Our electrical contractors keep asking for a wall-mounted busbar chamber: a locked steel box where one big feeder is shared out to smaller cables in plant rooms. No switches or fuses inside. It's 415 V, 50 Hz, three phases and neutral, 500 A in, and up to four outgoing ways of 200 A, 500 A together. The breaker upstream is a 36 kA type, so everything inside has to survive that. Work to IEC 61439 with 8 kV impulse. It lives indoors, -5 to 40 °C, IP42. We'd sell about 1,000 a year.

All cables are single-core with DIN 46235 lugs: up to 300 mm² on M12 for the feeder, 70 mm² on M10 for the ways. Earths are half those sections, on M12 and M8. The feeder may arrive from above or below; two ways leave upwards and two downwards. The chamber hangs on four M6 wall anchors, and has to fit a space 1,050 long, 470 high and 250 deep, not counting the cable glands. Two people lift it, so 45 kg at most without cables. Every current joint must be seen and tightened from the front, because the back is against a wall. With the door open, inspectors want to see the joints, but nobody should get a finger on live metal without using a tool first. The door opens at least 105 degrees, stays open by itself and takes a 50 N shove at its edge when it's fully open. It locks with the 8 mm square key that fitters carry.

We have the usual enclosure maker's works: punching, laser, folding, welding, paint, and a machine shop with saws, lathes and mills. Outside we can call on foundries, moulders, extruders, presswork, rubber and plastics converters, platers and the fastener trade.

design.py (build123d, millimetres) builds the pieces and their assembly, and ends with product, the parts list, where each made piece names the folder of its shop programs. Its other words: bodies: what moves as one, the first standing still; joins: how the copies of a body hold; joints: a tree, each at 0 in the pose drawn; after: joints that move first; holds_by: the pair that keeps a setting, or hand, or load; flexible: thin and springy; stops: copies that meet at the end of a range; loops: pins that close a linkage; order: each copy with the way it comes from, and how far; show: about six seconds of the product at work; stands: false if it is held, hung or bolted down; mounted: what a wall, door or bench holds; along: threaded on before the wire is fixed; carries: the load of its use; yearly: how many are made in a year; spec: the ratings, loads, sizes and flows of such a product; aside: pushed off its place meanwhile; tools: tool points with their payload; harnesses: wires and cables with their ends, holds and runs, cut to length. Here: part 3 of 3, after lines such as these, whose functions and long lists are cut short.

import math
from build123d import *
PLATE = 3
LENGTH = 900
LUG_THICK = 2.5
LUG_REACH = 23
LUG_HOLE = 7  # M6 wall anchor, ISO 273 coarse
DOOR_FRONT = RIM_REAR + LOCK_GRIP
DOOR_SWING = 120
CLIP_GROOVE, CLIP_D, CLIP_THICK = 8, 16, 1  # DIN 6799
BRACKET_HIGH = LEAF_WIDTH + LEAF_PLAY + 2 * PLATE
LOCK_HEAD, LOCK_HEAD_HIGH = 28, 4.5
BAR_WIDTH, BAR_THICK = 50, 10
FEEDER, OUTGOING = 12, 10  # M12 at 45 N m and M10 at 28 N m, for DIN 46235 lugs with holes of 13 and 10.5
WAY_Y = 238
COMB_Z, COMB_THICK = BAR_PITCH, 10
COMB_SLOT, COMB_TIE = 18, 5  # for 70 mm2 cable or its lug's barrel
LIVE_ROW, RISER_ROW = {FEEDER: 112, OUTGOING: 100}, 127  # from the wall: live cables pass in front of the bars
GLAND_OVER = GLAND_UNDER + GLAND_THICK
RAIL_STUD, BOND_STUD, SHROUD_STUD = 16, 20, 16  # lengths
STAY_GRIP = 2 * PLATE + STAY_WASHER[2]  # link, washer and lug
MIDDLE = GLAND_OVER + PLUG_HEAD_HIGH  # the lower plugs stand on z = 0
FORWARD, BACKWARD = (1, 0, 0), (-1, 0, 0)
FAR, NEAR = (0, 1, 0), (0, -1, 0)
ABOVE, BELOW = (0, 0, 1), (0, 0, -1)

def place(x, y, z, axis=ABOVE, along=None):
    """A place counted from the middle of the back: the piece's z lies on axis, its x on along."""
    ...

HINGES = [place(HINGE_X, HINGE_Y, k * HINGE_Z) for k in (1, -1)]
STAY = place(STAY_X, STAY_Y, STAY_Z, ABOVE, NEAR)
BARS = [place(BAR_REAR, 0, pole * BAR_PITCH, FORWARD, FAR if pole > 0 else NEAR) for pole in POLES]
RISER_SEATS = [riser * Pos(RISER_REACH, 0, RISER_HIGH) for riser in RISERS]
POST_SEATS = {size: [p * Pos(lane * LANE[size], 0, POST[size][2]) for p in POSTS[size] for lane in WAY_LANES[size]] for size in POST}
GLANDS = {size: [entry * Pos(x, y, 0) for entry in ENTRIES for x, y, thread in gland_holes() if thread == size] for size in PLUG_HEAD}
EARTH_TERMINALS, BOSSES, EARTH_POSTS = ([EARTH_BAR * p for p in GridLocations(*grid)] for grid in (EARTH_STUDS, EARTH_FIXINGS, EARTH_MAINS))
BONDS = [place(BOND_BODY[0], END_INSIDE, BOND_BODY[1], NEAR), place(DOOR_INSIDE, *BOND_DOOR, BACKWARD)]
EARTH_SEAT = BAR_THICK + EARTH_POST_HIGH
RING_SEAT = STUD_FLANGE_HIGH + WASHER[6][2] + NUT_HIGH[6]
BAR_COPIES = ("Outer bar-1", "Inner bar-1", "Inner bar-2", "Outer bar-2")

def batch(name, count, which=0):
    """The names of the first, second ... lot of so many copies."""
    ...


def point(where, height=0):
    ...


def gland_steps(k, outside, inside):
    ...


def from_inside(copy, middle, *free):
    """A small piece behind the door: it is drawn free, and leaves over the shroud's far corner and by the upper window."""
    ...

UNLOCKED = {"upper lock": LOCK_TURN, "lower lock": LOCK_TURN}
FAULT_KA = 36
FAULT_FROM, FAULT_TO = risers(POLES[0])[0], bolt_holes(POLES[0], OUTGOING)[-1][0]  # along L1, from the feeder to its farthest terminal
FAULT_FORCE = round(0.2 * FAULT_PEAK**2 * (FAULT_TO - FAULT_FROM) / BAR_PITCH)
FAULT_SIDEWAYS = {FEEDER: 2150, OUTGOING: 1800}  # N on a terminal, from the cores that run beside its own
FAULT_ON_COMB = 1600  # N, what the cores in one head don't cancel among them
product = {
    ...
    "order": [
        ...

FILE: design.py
        # Clips, stay pin and lead are fitted from the front with the door open; their ways here lead in by the upper window
        *(from_inside(f"Pin clip-{n}", point(hinge, -BRACKET_HIGH / 2 - CLIP_THICK), [0, -CLIP_D, 0]) for n, hinge in enumerate(HINGES, 1)),
        from_inside("Stay washer-1", point(STAY, STAY_GRIP / 2)),
        from_inside("Stay pin-1", point(STAY, PLATE), [0, 0, 12]),
        from_inside("Pin clip-3", point(STAY, -CLIP_THICK)),
        *(from_inside(name, point(BONDS[0], RING_SEAT + PLATE), [0, -BOND_STUD, 0]) for name in ("Bonding spring washer-1", "Bonding nut-2")),
        *(from_inside(name, point(BONDS[1], RING_SEAT + PLATE), [-BOND_STUD, 0, 0]) for name in ("Bonding spring washer-2", "Bonding nut-4")),
        *gland_steps(0, ABOVE, BELOW),
        *gland_steps(1, BELOW, ABOVE),
    ],
    "show": [
        {"move": UNLOCKED, "seconds": 0.8},
        {"move": {"door": DOOR_SWING}, "seconds": 2.4},
        {"move": {"door": 0}, "seconds": 2},
        {"move": dict.fromkeys(UNLOCKED, 0), "seconds": 0.8},
    ],
    "carries": [{"on": ["Gland plate-2"], "newtons": 300}],  # the site's cables, hanging from their glands
    "stands": False,
    "mounted": batch("Wall lug", 4),
    "spec": {
        "volts": 415, "amps": 500, "hz": 50, "bil_kv": 8, "watts_lost": 35, "cooling": "AN", "ip": 42,  # by design, not type tested
        "ka": FAULT_KA,  # terminals, bars and supports bear its full peak, with the outgoing cores tied into the combs
        "loads": [
            {"on": BAR_COPIES[0], "newtons": FAULT_FORCE, "way": ABOVE,  # a short circuit, gathered at the middle of its run along L1
             "at": point(BARS[0] * Pos((FAULT_FROM + FAULT_TO) / 2, 0), BAR_THICK / 2)},
            {"on": "Feeder riser-1", "newtons": FAULT_SIDEWAYS[FEEDER], "way": NEAR, "at": point(RISER_SEATS[0])},
            {"on": "Feeder post-1", "newtons": FAULT_SIDEWAYS[FEEDER], "way": FAR, "at": point(POST_SEATS[FEEDER][0])},
            {"on": "Outgoing post-2", "newtons": FAULT_SIDEWAYS[OUTGOING], "way": NEAR, "at": point(POST_SEATS[OUTGOING][2])},
            {"on": "Cable comb-1", "newtons": FAULT_ON_COMB, "way": FAR, "at": point(place(LIVE_ROW[OUTGOING], WAY_Y + COMB_SLOT / 2, COMB_Z))},
        ],
        "swap": {"pull": FORWARD, "grip": "Wrapper-1", "release": "wall anchors", "live": False, "tools": True},
        "grams": 32000,
        "size": [DOOR_FRONT + LOCK_HEAD_HIGH + LUG_THICK, LENGTH + 2 * LUG_REACH, 2 * MIDDLE],
        "mates": [  # a terminal's point is the seat of the lug's palm
            ["Feeder bolt-1", "stud M12", point(POST_SEATS[FEEDER][0]), FORWARD],
            ["Riser bolt-1", "stud M12", point(RISER_SEATS[0]), FORWARD],
            ["Outgoing bolt-1", "stud M10", point(POST_SEATS[OUTGOING][0]), FORWARD],
            ["Main earth bolt-1", "stud M12", point(EARTH_POSTS[0], EARTH_SEAT), FORWARD],
            ["Earth bolt-1", "stud M8", point(EARTH_TERMINALS[0], BAR_THICK), FORWARD],
            ["Wall lug-1", f"wall anchor hole {LUG_HOLE}"],
            *(["Gland plate-1", f"gland hole M{size}", point(places[0], GLAND_OVER), ABOVE] for size, places in GLANDS.items()),
            *(["Gland plate-2", f"gland hole M{size}", point(places[-1], GLAND_OVER), BELOW] for size, places in GLANDS.items()),
        ],
    },
}
